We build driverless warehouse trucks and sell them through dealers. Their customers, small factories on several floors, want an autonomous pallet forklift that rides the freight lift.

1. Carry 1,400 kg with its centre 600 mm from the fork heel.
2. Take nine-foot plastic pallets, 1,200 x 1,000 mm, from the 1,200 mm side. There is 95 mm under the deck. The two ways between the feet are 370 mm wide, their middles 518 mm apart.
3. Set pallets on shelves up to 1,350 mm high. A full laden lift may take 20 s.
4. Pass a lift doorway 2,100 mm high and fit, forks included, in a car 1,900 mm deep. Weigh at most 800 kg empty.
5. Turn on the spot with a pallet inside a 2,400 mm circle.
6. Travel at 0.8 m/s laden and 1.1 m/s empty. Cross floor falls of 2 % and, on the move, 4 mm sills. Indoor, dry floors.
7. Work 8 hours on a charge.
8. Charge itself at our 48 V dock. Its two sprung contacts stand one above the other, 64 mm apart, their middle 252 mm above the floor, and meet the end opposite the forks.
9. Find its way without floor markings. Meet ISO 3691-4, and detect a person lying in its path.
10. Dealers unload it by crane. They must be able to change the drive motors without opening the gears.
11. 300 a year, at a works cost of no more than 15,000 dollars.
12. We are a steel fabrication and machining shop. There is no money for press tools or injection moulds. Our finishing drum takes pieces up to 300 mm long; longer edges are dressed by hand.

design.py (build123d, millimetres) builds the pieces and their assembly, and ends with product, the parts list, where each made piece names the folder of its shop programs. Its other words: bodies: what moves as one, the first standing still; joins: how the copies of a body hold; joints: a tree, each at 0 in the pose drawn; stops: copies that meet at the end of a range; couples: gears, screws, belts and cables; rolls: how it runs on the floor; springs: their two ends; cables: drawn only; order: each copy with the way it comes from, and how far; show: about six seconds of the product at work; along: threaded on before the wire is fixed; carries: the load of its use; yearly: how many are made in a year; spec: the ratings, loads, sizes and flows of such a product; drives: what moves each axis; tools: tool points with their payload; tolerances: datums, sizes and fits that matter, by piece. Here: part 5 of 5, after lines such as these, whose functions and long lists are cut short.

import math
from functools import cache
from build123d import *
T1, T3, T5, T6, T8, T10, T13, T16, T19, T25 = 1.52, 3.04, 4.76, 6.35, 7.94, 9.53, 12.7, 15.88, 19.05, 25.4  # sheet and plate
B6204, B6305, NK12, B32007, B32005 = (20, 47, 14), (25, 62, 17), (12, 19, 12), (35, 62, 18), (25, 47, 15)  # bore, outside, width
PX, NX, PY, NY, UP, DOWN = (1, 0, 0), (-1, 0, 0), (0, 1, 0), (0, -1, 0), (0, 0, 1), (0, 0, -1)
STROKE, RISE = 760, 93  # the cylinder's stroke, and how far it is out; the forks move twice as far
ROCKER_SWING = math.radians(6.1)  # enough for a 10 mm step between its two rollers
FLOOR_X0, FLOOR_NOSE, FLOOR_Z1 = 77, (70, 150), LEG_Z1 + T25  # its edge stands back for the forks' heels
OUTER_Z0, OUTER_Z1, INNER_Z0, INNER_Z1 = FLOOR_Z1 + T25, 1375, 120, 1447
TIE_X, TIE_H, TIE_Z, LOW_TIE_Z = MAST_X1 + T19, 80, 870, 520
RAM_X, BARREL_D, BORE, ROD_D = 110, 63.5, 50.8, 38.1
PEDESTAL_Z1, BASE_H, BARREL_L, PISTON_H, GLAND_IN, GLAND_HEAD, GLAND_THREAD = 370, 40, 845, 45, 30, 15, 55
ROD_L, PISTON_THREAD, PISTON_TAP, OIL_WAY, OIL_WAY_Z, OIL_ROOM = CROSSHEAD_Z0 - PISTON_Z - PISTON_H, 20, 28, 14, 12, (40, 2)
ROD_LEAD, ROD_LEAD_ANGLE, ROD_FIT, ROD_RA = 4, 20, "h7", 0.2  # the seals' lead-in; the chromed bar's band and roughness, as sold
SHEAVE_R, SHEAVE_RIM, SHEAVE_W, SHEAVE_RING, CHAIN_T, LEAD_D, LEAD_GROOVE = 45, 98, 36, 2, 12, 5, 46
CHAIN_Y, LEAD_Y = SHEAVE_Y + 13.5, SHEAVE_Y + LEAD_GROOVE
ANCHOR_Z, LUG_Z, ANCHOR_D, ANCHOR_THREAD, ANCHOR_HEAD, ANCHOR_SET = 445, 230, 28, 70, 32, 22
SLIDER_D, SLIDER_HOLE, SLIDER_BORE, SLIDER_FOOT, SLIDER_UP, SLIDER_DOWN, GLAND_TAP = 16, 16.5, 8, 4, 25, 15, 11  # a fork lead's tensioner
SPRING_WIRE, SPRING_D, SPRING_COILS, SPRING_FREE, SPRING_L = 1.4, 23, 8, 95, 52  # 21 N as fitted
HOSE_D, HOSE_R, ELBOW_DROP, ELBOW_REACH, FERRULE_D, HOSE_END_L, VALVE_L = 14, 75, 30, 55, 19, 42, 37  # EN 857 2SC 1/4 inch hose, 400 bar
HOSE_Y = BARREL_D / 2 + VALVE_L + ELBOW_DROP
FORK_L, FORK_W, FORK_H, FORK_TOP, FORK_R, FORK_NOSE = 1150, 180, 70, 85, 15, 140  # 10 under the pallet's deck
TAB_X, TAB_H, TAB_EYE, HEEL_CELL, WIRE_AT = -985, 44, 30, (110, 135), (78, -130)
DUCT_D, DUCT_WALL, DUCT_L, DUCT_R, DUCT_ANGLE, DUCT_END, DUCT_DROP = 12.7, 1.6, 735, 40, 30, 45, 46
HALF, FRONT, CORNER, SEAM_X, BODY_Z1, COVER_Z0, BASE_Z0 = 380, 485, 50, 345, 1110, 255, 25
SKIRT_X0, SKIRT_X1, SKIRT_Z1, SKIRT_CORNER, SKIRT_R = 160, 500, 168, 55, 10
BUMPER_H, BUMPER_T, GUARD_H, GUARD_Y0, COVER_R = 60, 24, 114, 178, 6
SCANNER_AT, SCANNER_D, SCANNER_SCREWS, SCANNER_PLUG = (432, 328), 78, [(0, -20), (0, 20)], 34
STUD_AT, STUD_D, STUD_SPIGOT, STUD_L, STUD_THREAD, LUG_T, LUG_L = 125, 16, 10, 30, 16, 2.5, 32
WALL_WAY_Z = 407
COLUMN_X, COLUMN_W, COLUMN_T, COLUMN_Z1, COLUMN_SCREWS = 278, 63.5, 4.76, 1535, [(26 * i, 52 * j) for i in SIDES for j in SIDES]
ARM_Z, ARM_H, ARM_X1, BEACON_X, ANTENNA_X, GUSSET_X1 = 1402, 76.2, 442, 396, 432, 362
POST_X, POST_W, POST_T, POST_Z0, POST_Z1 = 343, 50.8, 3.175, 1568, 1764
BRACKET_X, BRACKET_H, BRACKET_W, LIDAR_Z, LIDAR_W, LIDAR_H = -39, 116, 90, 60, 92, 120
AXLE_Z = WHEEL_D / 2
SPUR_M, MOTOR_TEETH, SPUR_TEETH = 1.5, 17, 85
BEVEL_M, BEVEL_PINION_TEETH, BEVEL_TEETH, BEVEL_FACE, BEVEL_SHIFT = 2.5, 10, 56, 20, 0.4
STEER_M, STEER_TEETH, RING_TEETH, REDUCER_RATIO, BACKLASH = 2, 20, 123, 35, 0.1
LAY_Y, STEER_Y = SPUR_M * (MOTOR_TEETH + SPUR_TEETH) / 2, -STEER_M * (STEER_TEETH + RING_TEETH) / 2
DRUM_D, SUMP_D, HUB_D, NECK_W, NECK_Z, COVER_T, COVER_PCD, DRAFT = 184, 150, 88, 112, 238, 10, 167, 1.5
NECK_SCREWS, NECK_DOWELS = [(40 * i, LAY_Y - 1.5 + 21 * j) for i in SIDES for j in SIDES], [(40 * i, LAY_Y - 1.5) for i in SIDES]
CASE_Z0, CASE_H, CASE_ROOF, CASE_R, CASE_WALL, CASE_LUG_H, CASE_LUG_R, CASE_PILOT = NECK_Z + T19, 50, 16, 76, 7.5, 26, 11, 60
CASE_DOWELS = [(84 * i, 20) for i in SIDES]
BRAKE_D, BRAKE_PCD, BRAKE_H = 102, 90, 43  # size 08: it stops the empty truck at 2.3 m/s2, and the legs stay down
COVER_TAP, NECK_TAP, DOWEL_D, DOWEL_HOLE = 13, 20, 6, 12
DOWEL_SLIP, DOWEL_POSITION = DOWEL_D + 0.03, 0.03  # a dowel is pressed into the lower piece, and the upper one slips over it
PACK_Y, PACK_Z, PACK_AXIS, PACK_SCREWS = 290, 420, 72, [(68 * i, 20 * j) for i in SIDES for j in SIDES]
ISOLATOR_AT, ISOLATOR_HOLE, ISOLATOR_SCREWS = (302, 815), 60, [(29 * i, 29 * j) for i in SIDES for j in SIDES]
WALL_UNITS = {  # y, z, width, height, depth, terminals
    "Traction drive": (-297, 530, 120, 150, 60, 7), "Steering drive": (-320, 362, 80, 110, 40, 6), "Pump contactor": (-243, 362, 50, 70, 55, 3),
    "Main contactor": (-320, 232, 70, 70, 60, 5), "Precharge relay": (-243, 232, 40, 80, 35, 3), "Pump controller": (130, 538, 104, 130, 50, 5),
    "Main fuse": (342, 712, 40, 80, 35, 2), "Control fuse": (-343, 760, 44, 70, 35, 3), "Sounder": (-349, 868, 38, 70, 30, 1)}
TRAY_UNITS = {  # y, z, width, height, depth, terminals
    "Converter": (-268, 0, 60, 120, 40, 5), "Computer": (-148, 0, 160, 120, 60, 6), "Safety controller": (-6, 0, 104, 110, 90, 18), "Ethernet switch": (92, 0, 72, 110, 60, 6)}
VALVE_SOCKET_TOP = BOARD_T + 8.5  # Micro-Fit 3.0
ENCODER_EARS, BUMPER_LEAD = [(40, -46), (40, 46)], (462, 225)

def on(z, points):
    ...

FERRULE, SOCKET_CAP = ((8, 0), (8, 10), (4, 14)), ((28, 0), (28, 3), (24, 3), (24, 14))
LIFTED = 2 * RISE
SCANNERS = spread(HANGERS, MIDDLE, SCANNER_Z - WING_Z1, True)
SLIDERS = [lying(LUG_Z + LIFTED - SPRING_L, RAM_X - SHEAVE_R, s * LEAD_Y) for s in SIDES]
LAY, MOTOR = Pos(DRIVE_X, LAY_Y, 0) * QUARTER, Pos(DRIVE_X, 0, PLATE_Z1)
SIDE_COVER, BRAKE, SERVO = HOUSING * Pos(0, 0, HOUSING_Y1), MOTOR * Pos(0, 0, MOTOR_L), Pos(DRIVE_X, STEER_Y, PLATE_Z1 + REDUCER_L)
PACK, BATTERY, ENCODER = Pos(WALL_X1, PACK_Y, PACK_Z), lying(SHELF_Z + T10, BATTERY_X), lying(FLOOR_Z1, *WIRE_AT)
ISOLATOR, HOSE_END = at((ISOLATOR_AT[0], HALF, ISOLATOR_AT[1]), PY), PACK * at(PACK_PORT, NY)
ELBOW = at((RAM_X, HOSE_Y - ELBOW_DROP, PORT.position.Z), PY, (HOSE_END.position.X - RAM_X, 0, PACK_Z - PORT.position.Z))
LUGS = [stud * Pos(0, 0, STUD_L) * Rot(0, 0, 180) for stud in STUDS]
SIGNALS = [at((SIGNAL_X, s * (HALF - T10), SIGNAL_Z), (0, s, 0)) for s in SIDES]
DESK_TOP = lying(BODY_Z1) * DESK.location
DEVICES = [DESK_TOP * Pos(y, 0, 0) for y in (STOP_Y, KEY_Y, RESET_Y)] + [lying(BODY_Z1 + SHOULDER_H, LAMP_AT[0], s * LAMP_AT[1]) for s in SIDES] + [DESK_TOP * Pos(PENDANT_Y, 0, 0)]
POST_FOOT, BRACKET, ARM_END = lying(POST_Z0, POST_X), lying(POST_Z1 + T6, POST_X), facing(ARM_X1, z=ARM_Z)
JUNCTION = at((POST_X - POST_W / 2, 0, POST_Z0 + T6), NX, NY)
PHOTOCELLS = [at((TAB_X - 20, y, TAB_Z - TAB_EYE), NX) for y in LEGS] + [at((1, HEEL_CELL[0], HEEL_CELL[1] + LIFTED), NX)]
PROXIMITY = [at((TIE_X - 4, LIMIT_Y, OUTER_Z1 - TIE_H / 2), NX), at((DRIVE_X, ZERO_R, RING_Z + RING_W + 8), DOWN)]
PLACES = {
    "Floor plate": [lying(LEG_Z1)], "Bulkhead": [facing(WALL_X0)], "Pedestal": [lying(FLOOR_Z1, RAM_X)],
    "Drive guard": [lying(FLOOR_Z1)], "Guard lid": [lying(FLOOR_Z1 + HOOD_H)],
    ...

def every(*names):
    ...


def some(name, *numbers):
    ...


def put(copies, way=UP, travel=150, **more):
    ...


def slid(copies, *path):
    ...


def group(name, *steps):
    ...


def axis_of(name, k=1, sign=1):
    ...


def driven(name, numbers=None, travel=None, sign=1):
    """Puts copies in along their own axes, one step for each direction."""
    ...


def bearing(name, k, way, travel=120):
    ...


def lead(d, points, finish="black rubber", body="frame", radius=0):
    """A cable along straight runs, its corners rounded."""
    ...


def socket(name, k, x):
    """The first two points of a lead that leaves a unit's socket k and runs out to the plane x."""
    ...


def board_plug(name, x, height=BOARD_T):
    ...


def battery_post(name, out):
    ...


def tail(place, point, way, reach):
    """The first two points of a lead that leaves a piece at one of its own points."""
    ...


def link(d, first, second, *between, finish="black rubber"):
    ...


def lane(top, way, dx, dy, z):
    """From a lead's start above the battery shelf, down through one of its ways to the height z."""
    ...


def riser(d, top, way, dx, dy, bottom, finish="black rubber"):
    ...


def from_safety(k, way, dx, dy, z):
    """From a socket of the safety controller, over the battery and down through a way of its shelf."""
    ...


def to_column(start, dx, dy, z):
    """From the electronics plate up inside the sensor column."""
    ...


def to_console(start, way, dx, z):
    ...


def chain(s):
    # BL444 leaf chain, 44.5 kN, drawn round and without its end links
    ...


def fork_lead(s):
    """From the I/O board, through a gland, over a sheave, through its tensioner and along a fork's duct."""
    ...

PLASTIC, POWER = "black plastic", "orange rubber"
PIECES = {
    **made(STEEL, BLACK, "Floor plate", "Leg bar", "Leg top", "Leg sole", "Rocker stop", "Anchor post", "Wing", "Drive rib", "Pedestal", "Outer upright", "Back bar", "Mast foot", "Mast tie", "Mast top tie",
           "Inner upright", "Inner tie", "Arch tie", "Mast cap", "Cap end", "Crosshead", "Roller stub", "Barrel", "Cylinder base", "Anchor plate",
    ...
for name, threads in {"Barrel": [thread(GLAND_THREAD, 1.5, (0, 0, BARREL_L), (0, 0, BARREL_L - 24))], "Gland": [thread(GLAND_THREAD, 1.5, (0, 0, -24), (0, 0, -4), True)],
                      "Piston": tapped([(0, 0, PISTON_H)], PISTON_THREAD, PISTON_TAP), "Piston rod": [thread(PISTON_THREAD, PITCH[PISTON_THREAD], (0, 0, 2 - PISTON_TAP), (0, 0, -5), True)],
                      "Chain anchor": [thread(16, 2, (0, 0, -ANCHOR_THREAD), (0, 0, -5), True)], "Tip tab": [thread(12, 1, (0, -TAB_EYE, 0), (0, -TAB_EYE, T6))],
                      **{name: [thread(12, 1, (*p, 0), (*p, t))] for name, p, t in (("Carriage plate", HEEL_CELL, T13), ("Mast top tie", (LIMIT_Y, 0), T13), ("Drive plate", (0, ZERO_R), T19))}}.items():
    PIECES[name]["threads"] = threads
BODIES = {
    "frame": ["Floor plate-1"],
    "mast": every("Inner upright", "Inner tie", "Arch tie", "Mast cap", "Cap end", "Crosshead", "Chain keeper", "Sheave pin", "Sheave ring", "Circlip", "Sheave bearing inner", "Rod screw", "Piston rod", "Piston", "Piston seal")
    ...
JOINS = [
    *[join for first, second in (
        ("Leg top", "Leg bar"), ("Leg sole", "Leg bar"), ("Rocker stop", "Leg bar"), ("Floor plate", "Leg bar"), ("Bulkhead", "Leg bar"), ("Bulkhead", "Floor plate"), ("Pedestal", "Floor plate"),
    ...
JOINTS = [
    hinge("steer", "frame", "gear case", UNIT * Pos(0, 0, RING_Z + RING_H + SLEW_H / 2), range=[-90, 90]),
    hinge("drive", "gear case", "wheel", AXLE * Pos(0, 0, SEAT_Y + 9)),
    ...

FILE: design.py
COUPLES = [
    {"follows": "lay shaft", "drive": "drive", "ratio": BEVEL_TEETH / BEVEL_PINION_TEETH, "between": ["Bevel pinion-1", "Bevel gear-1"]},
    {"follows": "traction rotor", "drive": "lay shaft", "ratio": -SPUR_TEETH / MOTOR_TEETH, "between": ["Motor pinion-1", "Spur gear-1"]},
    {"follows": "steering pinion", "drive": "steer", "ratio": -RING_TEETH / STEER_TEETH, "between": ["Steering pinion-1", "Ring gear-1"]},
    {"follows": "steering rotor", "drive": "steering pinion", "ratio": REDUCER_RATIO, "between": ["Reducer input-1", "Reducer output-1"], "unit": True},
    {"follows": "forks", "drive": "lift", "ratio": 1, "cable": True},
    *[{"follows": f"mast roller {k}", "drive": "lift" if k < 5 else "forks", "friction": True, "between": [f"Mast roller outer-{k}", rail]}
      for k, rail in enumerate([copy for copy in every("Outer upright", "Inner upright") for _ in (0, 1)], 1)]]


def lifted(stroke):
    """The lift, with the sheaves that its chains turn."""
    return {"lift": stroke, **{f"sheave {k}": math.degrees(stroke / SHEAVE_R) for k in (1, 2)}}


def rocker_steps(k):
    first, steps = 2 * k - 1, []
    for j in (first, first + 1):
        steps.append(group(f"roller {j}", put([f"Load roller-{j}", f"Load tyre-{j}"]), bearing("Roller bearing", 2 * j - 1, NY), bearing("Roller bearing", 2 * j, PY), put(f"Roller axle-{j}", PY),
                           put(f"Roller shim-{2 * j - 1}", NY), put(f"Roller shim-{2 * j}", PY)))
    rocker = group(f"rocker {k}", put(f"Rocker plate-{first}"), *steps, put([f"@roller {first}", f"@roller {first + 1}"], PY), put(f"Rocker plate-{first + 1}", PY))
    return [rocker, put(f"@rocker {k}", NX, 250), put(f"Rocker pin-{k}", (0, 2 * k - 3, 0), 200)]


def roller_steps(*numbers):
    return [s for k in numbers for s in (bearing("Mast roller", k, axis_of("Roller stub", k), 40), *driven("Pad shim", [k]), *driven("Thrust pad", [k]), *driven("Pad screw", [k]))]


def anchor_steps(*numbers):
    steps = []
    for k in numbers:
        steps += [group(f"anchor {k}", put(f"Chain anchor-{k}"), put(f"Anchor pin-{k}", PY, 40), put(f"Anchor clip-{k}", NX, 15), put(f"Anchor lock nut-{k}", DOWN, 70)),
                  put(f"@anchor {k}", UP, 60), put(f"Anchor nut-{k}", DOWN, 40)]
    return steps


def sheave_steps(k, s):
    out = (0, s, 0)
    wheel = group(f"sheave {k}", put(f"Sheave-{k}"), bearing("Sheave bearing", 2 * k - 1, (0, -s, 0)), put(f"Sheave ring-{2 * k}", out), bearing("Sheave bearing", 2 * k, out))
    return [put(f"Sheave ring-{2 * k - 1}", out, 60), wheel, put(f"@sheave {k}", out, 60), put(f"Circlip-{k}", out, 15)]


ORDER = group(
    "truck",
    *[group(f"leg {k}", put(f"Leg bar-{2 * k - 1}"), *[put(f"{name}-{k}", PY) for name in ("Leg top", "Leg sole", "Rocker stop")], put(f"Leg bar-{2 * k}", PY)) for k in (1, 2)],
    put("Floor plate-1"), put(["@leg 1", "@leg 2"], DOWN), put("Anchor post-1"), put("Pedestal-1"), put("Bulkhead-1", PX), put("Side wall-1", NY), put("Far side wall-1", PY),
    put("Drive guard-1"), put("Guard lid-1"), put("Anchor plate-1"),
    *[put(every(name), PX, 300) for name in ("Wing", "Drive rib", "Battery shelf", "Top shelf", "Guard post")],
    put(every("Grommet")[:2], PX, 20), put(every("Grommet")[2:], UP, 20), anchor_steps(1, 2), driven("Cable gland", [1, 2], 20),
    rocker_steps(1), rocker_steps(2), driven("Pin screw", travel=40),
    put(some("Caster shim", 2, 4), DOWN), put(some("Caster shim", 1, 3), DOWN),
    *[put([f"{name}-{k}" for name in ("Caster plate", "Caster fork", "Caster wheel", "Caster tyre")], DOWN) for k in (1, 2)],
    *[slid(some("Caster screw", *numbers), (0, 0, -30), (0, 10 * s, 0), (0, 0, -120)) for s, numbers in ((-1, (1, 3, 5, 7)), (1, (2, 4, 6, 8)))],
    put("Height encoder-1"), driven("Height encoder screw"),
    group("outer mast", put(every("Outer upright")), put(every("Back bar"), PX), put(every("Mast foot"), DOWN), put(every("Mast low tie", "Mast tie", "Mast top tie"), PX), put(every("Lifting lug"), PX),
          put("Proximity switch-1", PX, 40), put("Sensor nut-4", PX, 60)),
    put("@outer mast", UP, 1100), driven("Foot bolt"), driven("Mast bolt"),
    group("cylinder", put("Barrel-1"), put("Cylinder base-1", DOWN),
          group("rod", put("Piston rod-1"), put("Piston-1", DOWN), put("Piston seal-1", DOWN, 30)), put("@rod", UP, BARREL_L),
          group("gland", put("Gland-1"), put("Rod seal-1", UP, 20), put("Rod wiper-1", UP, 20)), put("@gland", UP, 200),
          driven("Vent breather", travel=10), put("Port seal-1", PY, 10), put("Burst valve-1", PY, 30)),
    put("@cylinder", UP, 1100), driven("Pedestal screw"), put("Hose elbow-1", PY, 20),
    group("carriage", put(every("Fork")), put(every("Fork spine"), PX, 800), put(every("Heel plate"), PX), put(every("Tip tab"), DOWN), *[put(f"Lead duct-{k}", (1, s * math.tan(math.radians(DUCT_ANGLE)), 0), 70) for k, s in ((1, 1), (2, -1))],
          put("Carriage plate-1", UP, 400), put(every("Cheek", "Chain lug"), PX), driven("Roller stub", [5, 6, 7, 8]),
          roller_steps(5, 6, 7, 8), put(every("Photocell"), PX, 40), put(some("Sensor nut", 1, 2, 3), PX, 60), anchor_steps(3, 4), driven("Wire end"),
          put(every("Lead spring"), DOWN, 40), put(every("Lead slider"), DOWN, 100), put(every("Slider washer"), UP, 20), driven("Cable gland", [3, 4], 20)),
    group("inner mast", put(every("Inner upright")), put(every("Inner tie", "Arch tie"), PX), put("Mast cap-1"), put("Crosshead-1", DOWN), put("Chain keeper-1", PY, 140), put(every("Cap end"), DOWN), driven("Roller stub", [1, 2, 3, 4]),
          roller_steps(1, 2, 3, 4), put("Sheave pin-1", PY, 130), sheave_steps(1, -1), sheave_steps(2, 1), put("@carriage", DOWN, 600)),
    put("@inner mast", UP, 1400), driven("Rod screw", travel=25),
    group("drive", put("Gear housing-1"), put("Wheel seal-1", PY), bearing("Hub bearing", 1, PY), group("wheel shaft", put("Wheel shaft-1"), driven("Wheel stud")), put("@wheel shaft", NY),
          slid("Wheel key-1", (0, 0, 6), (0, 100, 0)), slid("Wheel key-2", (0, 0, -6), (0, 100, 0)), put("Bevel gear-1", PY), put("Lock nut-1", PY), put("Tail bearing inner-1", PY),
          # the tapered tail bearing comes apart: its cone is pressed onto the shaft, and its cup into the cover at the bench
          group("side cover", put("Side cover-1"), put("Cover seal-1", NY, 30), put("Tail shim-1", NY, 30), put("Tail bearing outer-1", NY, 30), driven("Oil plug")), put("@side cover", PY), driven("Side cover screw"),
          group("lay shaft", put("Bevel pinion-1"), bearing("Pinion bearing", 1, UP), put("Pinion spacer-1"), bearing("Pinion bearing", 2, UP), put("Spur key-1", PY)), put("@lay shaft"),
          put(every("Neck dowel")), put("Case floor-1"), driven("Neck screw"), put(every("Case dowel")), put("Tip bearing outer-1"), put("Spur gear-1"), put("Pinion nut-1"),
          put("Spur case-1"), driven("Case screw"), put("Motor seal-1"), driven("Breather"), put("Ring gear-1"), driven("Zero flag"), put(every("Slewing inner ring", "Slewing outer ring")), driven("Inner ring screw"),
          put("Drive plate-1"), driven("Outer ring screw"), put("Proximity switch-2"), put("Sensor nut-5"),
          group("traction motor", put(every("Traction stator", "Traction rotor")), put("Motor key-1", PY), put("Motor pinion-1", DOWN, 50), driven("Sleeve screw")), put("@traction motor"), driven("Motor screw"),
          put(every("Brake magnet", "Brake disc")), driven("Brake screw"), put("Traction encoder-1"), driven("Encoder screw"),
          group("reducer", put(every("Reducer case", "Reducer output", "Reducer input")), put("Steering key-1", PY)), put("@reducer"), driven("Reducer screw"),
          put("Steering pinion-1", DOWN, 40), put("Pinion washer-1", DOWN, 20), driven("Pinion screw"), put(every("Steering stator", "Steering rotor")), driven("Servo screw"),
          put(every("Drive wheel", "Drive tyre"), NY), driven("Wheel nut")),
    group("pack", put("Power pack-1"), driven("Hose end")), put("@pack", PX, 300), driven("Pack screw"), put("@drive", PX, 350), driven("Drive bolt", travel=400),
    put(every(*WALL_UNITS), PX, 300), driven("Wall unit screw"), driven("Signal lamp", travel=20, sign=-1), driven("Lamp screw"), driven("Isolator", travel=70), driven("Isolator screw"),
    *[group(f"scanner {k}", put(f"Scanner hanger-{k}"), put(f"Safety scanner-{k}", (1, 2 * k - 3, 0), 60), driven("Scanner screw", [2 * k - 1, 2 * k])) for k in (1, 2)],
    slid(["@scanner 1", "@scanner 2"], (0, 0, 8), (150, 0, 0)), slid(every("Hanger screw"), (0, 0, 110), (150, 0, 0)),
    slid("Cable gland-5", (0, 0, 20), (100, 0, 0)), put(every("Scanner guard", "Near scanner guard"), PX), driven("Guard screw"),
    group("electronics", put("Electronics plate-1"), put(every(*TRAY_UNITS, "Board spacer"), PX), driven("Tray unit screw"), put("IO board-1", PX), driven("Board screw")),
    put("@electronics", PX, 300), driven("Tray screw"), put("Battery-1", PX, 300), driven("Battery screw"),
    group("skirt", put("Skirt-1"), put("Bumper-1", PX, 400), driven("Bumper screw")), put("@skirt", PX, 400), driven("Skirt screw"),
    put("Kick plate-1", NY), put("Kick plate-2", PY), driven("Kick plate screw"), *[group(f"contact {k}", put(f"Charging plate-{k}"), put(f"Contact stud-{k}", NX)) for k in (1, 2)],
    group("charger", put("Charging block-1"), put(["@contact 1", "@contact 2"], PX), *[driven(name) for name in ("Contact screw", "Contact washer", "Contact nut")], put("Charging panel-1", NX),
          *[driven(name) for name in ("Block washer", "Block screw", "Cable lug", "Stud washer", "Stud nut")]),
    put("@charger", PX), driven("Panel screw"),
    group("column", put("Column-1"), put("Column foot-1", DOWN), put("Sensor arm-1", PX), put("Arm end-1", PX), put("Column head-1"), put("Column gusset-1", NY), put("Column gusset-2", PY), put("Column grommet-1", NY, 20),
          slid("Beacon-1", (0, 0, 12), (0, 100, 0)), put("Antenna-1"), put("Obstacle camera-1", PX), driven("Camera screw"), driven("Levelling rod"), driven("Lower levelling nut", travel=40)),
    put("@column"), driven("Column screw"), driven("Console spacer"),
    group("console", put("Console-1"), *[driven(name, travel=50) for name in ("Touch screen", "Stop button", "Key switch", "Reset button", "Pendant socket", "Shoulder lamp", "Ring nut")], driven("Screen screw")),

    slid("@console", (0, 0, 40), (300, 0, 0)), driven("Console screw"),
    group("post", put("Post-1"), put("Post foot-1", DOWN), put("Post top-1"), put("Lidar bracket-1"), driven("Bracket screw"), put("Load camera-1", NX), driven("Load camera screw"),
          put("Lidar-1", PX), driven("Lidar screw"), put("Junction box-1", NX), driven("Junction screw")),
    put("@post"), driven("Upper levelling nut"), put("Cover-1", PX, 200), driven("Cover screw"),
    put("Pallet-1", NX, FORK_L + 50), put(every("Big carton"), UP, 400), put(every("Carton"), UP, 300), put("Flat carton-1"))["steps"]

# Supply rails and what they feed
# 48 V, battery (100 Ah, 200 A) - main fuse (160 A) - isolator - main contactor - traction drive (33 A, 100 A peak), steering drive (9 A, 30 A peak), pump contactor - pump controller (60 A); 25 and 6 mm2.
#   The precharge relay fills the drives' capacitors through 22 ohm before the main contactor closes.
# 48 V, charging plates - their studs - the battery's own charge switch, 50 A; the plates are dead until the dock is confirmed.
# 24 V, 10 A, isolator - control fuse (15 A, with the return to the battery) - converter, which the key switches on and off - computer, safety controller, Ethernet switch, I/O board;
#   each feeds its sensors through their cables.
# Traction drive: motor and encoder. Steering drive: motor and encoder. Pump controller: pump motor. CAN: computer - I/O board, battery, the three drives, height encoder.
# I/O board: brake 1 A and lowering valve 1 A, both read back; each signal lamp, each shoulder lamp, beacon and sounder, top limit and steering zero switches.
#   Brake, valve and CAN each have a plug that fits no lamp's or sensor's socket, nor each other's.
#   The valve is fed through a blocking diode, so the brake's coil empties into its own clamp when their supply is cut.
# Safety controller, in: stop button, reset, key, hand control, bumper, both scanners, both contactors' mirror contacts, and the second outputs of the traction, steering and height encoders.
#   From speed, steering angle and height it picks the scanners' fields and holds the speed limits; Ethernet takes the warning fields to the computer.
#   Out: safe torque off (two channels) and 24 V logic to both servo drives, both contactors, the precharge relay, and the supply of brake and valve.
#   Any stop takes torque off and drops pump contactor, brake and valve; the stop button, the bumper or a fault also drops the main contactor. A welded contact bars the restart.
# Ethernet switch: computer, safety controller, obstacle camera, and the junction box for lidar and pallet camera. Computer: touch screen and antenna.
# Each cable but the single 48 V cores carries its own return; plugs, ties and the lugs of all but the charging leads are not drawn
CABLES = [
    chain(-1), chain(1), fork_lead(-1), fork_lead(1),
    {"d": 1, "finish": "steel", "through": [["frame", [*WIRE_AT, FLOOR_Z1 + 78], UP], ["carriage", [*WIRE_AT, LUG_Z + LIFTED - FERRULE[-1][1]], UP]]},
    lead(HOSE_D, [(ELBOW * Pos(ELBOW_REACH, 0, ELBOW_DROP)).position, (HOSE_END.position.X, HOSE_Y, PACK_Z), (HOSE_END * Pos(0, 0, HOSE_END_L)).position], radius=HOSE_R),  # pressure hose
    link(9, battery_post("plus", 350), socket("Main fuse", 1, 344), finish=POWER), link(9, socket("Main fuse", 0, ISOLATOR_AT[0]), tail(ISOLATOR, (0, 19, -46), PY, 40), finish=POWER),
    link(9, lane(tail(ISOLATOR, (5, -14, -46), PX, 40)[:1], 2, 2, 6, 480), socket("Main contactor", 4, 356), (452, 300, 386), (452, -230, 386), (356, -295, 330), finish=POWER),
    riser(9, battery_post("minus", -342), 0, 0, 0, socket("Traction drive", 1, 372), POWER),
    link(9, socket("Main contactor", 0, 338), socket("Traction drive", 0, 338), finish=POWER), link(6, socket("Main contactor", 1, 322), socket("Steering drive", 0, 306), finish=POWER),
    link(6, socket("Traction drive", 1, 326), socket("Steering drive", 1, 326), finish=POWER), link(9, socket("Main contactor", 3, 334), socket("Pump contactor", 0, 334), finish=POWER),
    link(4, socket("Main contactor", 4, 316), socket("Precharge relay", 0, 316), finish=POWER), link(4, socket("Main contactor", 3, 326), socket("Precharge relay", 1, 326), finish=POWER),
    link(9, socket("Pump contactor", 2, 330), socket("Pump controller", 0, 438), (372, -229, 428), (438, -150, 428), (438, 92, 428), finish=POWER),
    link(9, socket("Traction drive", 1, 350), socket("Pump controller", 1, 470), (470, -250, 450), (470, 60, 440), finish=POWER),
    link(11, socket("Traction drive", 2, 470), tail(MOTOR, (95, 0, 115), PX, 47), finish=POWER), link(5, socket("Traction drive", 3, 410), tail(BRAKE, (40, -8, BRAKE_H + 14), PX, 42), (410, -230, 594)),
    link(7, socket("Steering drive", 2, 400), tail(SERVO, (44, 0, 80), PX, 32), (400, -250, 557), finish=POWER), link(5, socket("Steering drive", 3, 392), tail(SERVO, (44, -8, 112), PX, 24), (392, -250, 589)),
    *[link(9, socket("Pump controller", 2 + k, 410 + 12 * k), tail(PACK, (PACK_AXIS + 67, 30 * k - 15, 150), PX, 43 + 12 * k), finish=POWER) for k in (0, 1)],
    *[link(8, lane([(x + 5 * s, y, z) for x, y, z in battery_post("charge", -342)], 1, 5 * s, 0, 392 + 6 * s), tail(lug, (0, LUG_L, 5), PY, 392 + 6 * s - LUG_L - lug.position.Z), (472, -260, 392 + 6 * s), finish=POWER) for s, lug in zip((1, -1), LUGS)],
    link(6, socket("Control fuse", 0, 300), socket("Converter", 0, 310), (300, -330, 900), finish=POWER), link(6, socket("Control fuse", 1, 340), battery_post("minus", -330), finish=POWER),
    riser(6, socket("Control fuse", 2, 320), 4, 0, 11, socket("Main contactor", 4, 344), POWER),
    link(5, socket("Converter", 1, 330), socket("Computer", 0, 330)), link(5, socket("Converter", 2, 360), socket("Safety controller", 6, 360)), link(5, socket("Converter", 3, 380), socket("Ethernet switch", 5, 380)),
    link(4, to_console(socket("Converter", 4, 396), 0, -4, 20), tail(DEVICES[1], (-11, 0, -32), NX, 28), (368, -145, BODY_Z1 + 24), (368, -259, BODY_Z1 + 24)),
    link(5, socket("Safety controller", 17, 362), board_plug("supply", 362)), link(5, socket("Computer", 5, 388), board_plug("CAN", 388)), link(5, socket("Computer", 4, 368), socket("Ethernet switch", 0, 368)),
    link(5, socket("Safety controller", 16, 372), socket("Ethernet switch", 3, 372)),
    link(5, socket("Computer", 1, 440), battery_post("data", -330), (440, -330, 960)), riser(5, socket("Computer", 1, 424), 1, 0, 11, socket("Traction drive", 4, 400)),
    link(5, socket("Traction drive", 5, 320), socket("Steering drive", 4, 320)), link(5, socket("Traction drive", 5, 432), socket("Pump controller", 4, 432), (432, -200, 535), (432, 100, 535)),
    link(5, socket("Pump controller", 4, 462), tail(ENCODER, (55, 0, 76), UP, 222), (462, -94, 515), (462, -94, WALL_WAY_Z - 6), (175, -94, WALL_WAY_Z - 6)),
    link(5, from_safety(0, 4, -8, -7, 560), socket("Main contactor", 2, 348), (348, -320, 420)), link(4, from_safety(1, 4, 0, -11, 570), socket("Precharge relay", 2, 350), (362, -275, 440), (350, -232, 290)),
    link(5, from_safety(2, 4, 8, -7, 580), socket("Pump contactor", 1, 322), (336, -243, 440)), link(5, from_safety(3, 4, 10, 2, 590), socket("Traction drive", 6, 330)),
    link(5, from_safety(4, 4, -9, 3, 580), socket("Steering drive", 5, 311), (311, -290, 450)),
    link(5, from_safety(7, 0, -9, 6, 612), tail(BRAKE, (40, 8, BRAKE_H + 14), PX, 52), (420, -200, 612)), link(5, from_safety(8, 0, 9, 6, 600), tail(SERVO, (44, 8, 112), PX, 30), (402, -220, 598)),
    link(5, from_safety(9, 0, 0, -11, 460), tail(ENCODER, (55, 18, 76), UP, 222), (412, -76, WALL_WAY_Z - 4), (175, -76, WALL_WAY_Z - 6)),
    *[link(5, from_safety(10 + k, 1 + 2 * k, 0, -11 + 22 * k, 330), tail(SCANNERS[k], (-48, 0, SCANNER_PLUG), NX, 32), (SCANNERS[k] * Pos(-80, 0, -50)).position) for k in (0, 1)],
    link(4, from_safety(5, 1, 11, -8, 400), [(SKIRT_X1, -BUMPER_LEAD[1] + 20, 55), (478, -BUMPER_LEAD[1] + 20, 55), (478, -BUMPER_LEAD[1] + 20, 110), (BUMPER_LEAD[0], -BUMPER_LEAD[1], 130), (BUMPER_LEAD[0], -BUMPER_LEAD[1], 320)]),
    link(5, lane(board_plug("brake", 366), 2, -8, -6, 606), tail(BRAKE, (0, BRAKE_D / 2, 38), PY, 40), (420, 300, 606), (420, 200, 606)),
    riser(5, board_plug("valve", 378, VALVE_SOCKET_TOP), 2, 6, -6, tail(PACK, (2 * PACK_AXIS + 35, 0, 0), PX, 25)),
    link(4, lane(board_plug("zero", 414), 3, -10, 2, 470), tail(PROXIMITY[1], (0, 0, -64), DOWN, 60), (440, 200, 470)),
    link(4, board_plug("sounder", 402), socket("Sounder", 0, 296), (402, -300, 940), (296, -349, 920)),
    link(4, board_plug("right signal", 300), tail(SIGNALS[1], (0, 0, -12), DOWN, 28)), link(4, board_plug("left signal", 404), tail(SIGNALS[0], (0, 0, -12), DOWN, 28), (404, -330, 1012)),
    *[link(4, to_console(board_plug(name, 392), k, -9, 22), tail(DEVICES[3 + k], (11, 0, -13), PX, 30)) for k, name in enumerate(("left lamp", "right lamp"))],
    link(5, to_console(socket("Safety controller", 15, 405), 1, 5, 38), tail(DEVICES[0], (-11, 0, -32), NX, 25)),
    link(5, to_console(socket("Safety controller", 14, 398), 1, -2, 30), tail(DEVICES[5], (-11, 0, -24), NX, 12)),
    link(4, to_console(socket("Safety controller", 12, 400), 0, 2, 32), tail(DEVICES[2], (11, 0, -36), PX, 6)), link(4, tail(DEVICES[2], (-11, 0, -32), NX, 15), tail(DEVICES[1], (11, 0, -32), PX, 15)),
    link(5, to_console(socket("Computer", 2, 408), 0, 8, 51), tail(DESK_TOP, (-64, 0, -14), NX, 20)),
    link(7, to_column(socket("Ethernet switch", 1, 350), 2, 10, 1470), tail(JUNCTION, (0, 8, 16), NY, 22), (COLUMN_X + 12, 0, COLUMN_Z1)),
    link(6, to_column(socket("Ethernet switch", 2, 358), -8, 0, ARM_Z - 4), tail(ARM_END, (0, -4, T6), DOWN, 30)),
    link(4, to_column(board_plug("beacon", 366), -6, -10, ARM_Z + 5), tail(PLACES["Beacon"][0], (0, 0, -10), DOWN, 23), (COLUMN_X + 30, -4, ARM_Z + 5)),
    link(4, to_column(socket("Computer", 3, 350), 3, -4, ARM_Z + 4), tail(PLACES["Antenna"][0], (0, 0, -10), DOWN, 24)),
    link(4, to_column(board_plug("limit", 374), 12, -6, OUTER_Z1 - TIE_H / 2), tail(PROXIMITY[0], (0, 0, -64), DOWN, 23)),
    link(6, tail(JUNCTION, (-8, 72, 22), PY, 30), tail(BRACKET, (BRACKET_X - 14, 8, 6), DOWN, 30), (POST_X - 60, 8, 1710)),
    link(6, tail(JUNCTION, (8, 72, 22), PY, 30), tail(BRACKET, (-10, -28, 38), NY, 36), (POST_X - 60, -20, 1720), (POST_X - 55, -64, 1780)),
    lead(4, [*tail(PHOTOCELLS[2], (0, 0, -64), DOWN, 16), (81, LEAD_Y, LIFTED + HEEL_CELL[1]), (RAM_X - SHEAVE_R + 2, LEAD_Y, LIFTED + HEEL_CELL[1] + 4)], body="carriage")]


def dowel_holes(points):
    return [{"at": list(point), "size": "H7", "position": DOWEL_POSITION} for point in points]


# The joint faces are datum A. The dowel holes of a piece are spotted, drilled and reamed in one set-up.
NECK_TOP = NECK_Z - AXLE_Z
NECK_HOLES = [(x, NECK_TOP - DOWEL_HOLE / 2, y) for x, y in NECK_DOWELS]
FLOOR_HOLES, LUG_HOLES = on(T19 / 2, CASE_DOWELS + NECK_DOWELS), on(CASE_LUG_H / 2, CASE_DOWELS)
TOLERANCES = {
    "Gear housing": {"datums": [(NECK_W / 4, NECK_TOP, LAY_Y), (0, NECK_TOP - B6204[2], LAY_Y), NECK_HOLES[0]], "features": dowel_holes(NECK_HOLES)},
    "Case floor": {"datums": [(0, -CASE_R / 2, T19), (0, 0, T19 - NK12[2] / 2), FLOOR_HOLES[0]], "features": dowel_holes(FLOOR_HOLES)},
    "Spur case": {"datums": [(0, CASE_WALL / 2 - CASE_R, 0), *LUG_HOLES], "features": dowel_holes(LUG_HOLES)},
    "Piston rod": {"datums": [(ROD_D / 3, 0, 0), (0, ROD_D / 2, ROD_L / 2)], "features": [{"at": [0, 0, ROD_L / 2], "d": ROD_D, "size": ROD_FIT, "ra": ROD_RA}]}}

product = {
    "name": "Driverless pallet stacker",
    "yearly": 300,
    "pieces": PIECES,
    "bodies": BODIES,
    "joins": JOINS,
    "joints": JOINTS,
    "tolerances": TOLERANCES,
    "stops": [{"joint": "lift", "at": -RISE, "between": ["Piston-1", "Cylinder base-1"]}, {"joint": "lift", "at": STROKE - RISE, "between": ["Piston-1", "Gland-1"]},
              *[{"joint": f"rocker {k}", "at": s * math.degrees(ROCKER_SWING), "between": [f"Rocker plate-{2 * k}", f"{end}-{k}"]} for k in (1, 2) for s, end in ((-1, "Leg top"), (1, "Rocker stop"))],
              *[{"joint": f"tensioner {k}", "at": travel, "between": [f"{end}-{k}", "Chain lug-1"]} for k in (1, 2) for travel, end in ((-SLIDER_DOWN, "Slider washer"), (SLIDER_UP, "Lead slider"))]],
    "springs": [{"copy": f"Lead spring-{k}", "from": [f"tensioner {k}", list(place.position)], "to": ["carriage", list((place * Pos(0, 0, SPRING_L)).position)]} for k, place in enumerate(SLIDERS, 1)],
    "couples": COUPLES,
    "drives": [  # traction 5 N m x 28 x 0.9; steering 1.27 N m x 215 x 0.88; lift 160 bar (relief 180) and 6 l/min on a 50.8 bore
        {"joint": "drive", "by": ["Traction stator-1", "Traction rotor-1"], "rated": 125, "peak": 375, "speed": 643, "brake": True, "with": "steer"},
        {"joint": "steer", "by": ["Steering stator-1", "Steering rotor-1"], "rated": 240, "peak": 600, "speed": 84, "brake": False},
        {"joint": "lift", "by": ["Barrel-1", "Piston rod-1"], "rated": 32400, "peak": 36400, "speed": 49, "brake": True}],
    "tools": [{"on": "Fork-1", "at": [-600, 0, FORK_TOP + LIFTED], "payload_kg": 1400}],
    "rolls": {"along": PX, "wheels": [["drive", "Drive tyre-1"], *[[f"load roller {k}", f"Load tyre-{k}"] for k in range(1, 5)], *[[f"caster wheel {k}", f"Caster tyre-{k}"] for k in (1, 2)]], "driven_by": "drive"},
    "cables": CABLES,
    "order": ORDER,
    "show": [{"move": {"drive": -400}, "seconds": 1.5}, {"move": lifted(600), "seconds": 2}, {"move": lifted(0), "seconds": 1.5},
             {"move": {"steer": 70}, "seconds": 0.8}, {"move": {"steer": 0}, "seconds": 0.8}, {"move": {"drive": 0}, "seconds": 1.5}],
    "carries": [{"on": ["Fork-1", "Fork-2"], "newtons": 13730}],
    "spec": {"grams": 700000,
             "size": [FORK_L + SKIRT_X1 + BUMPER_T, None, POST_Z1 + T6 + LIDAR_Z + LIDAR_H], "volts": 48, "run_hours": 8, "loads": [{"in": "Barrel-1", "bar": 180}],
             "work": [{"drive": "lift", "by": "fluid", "out": "forks", "travel": STROKE, "newtons": 13730, "rated": 32400}]}}
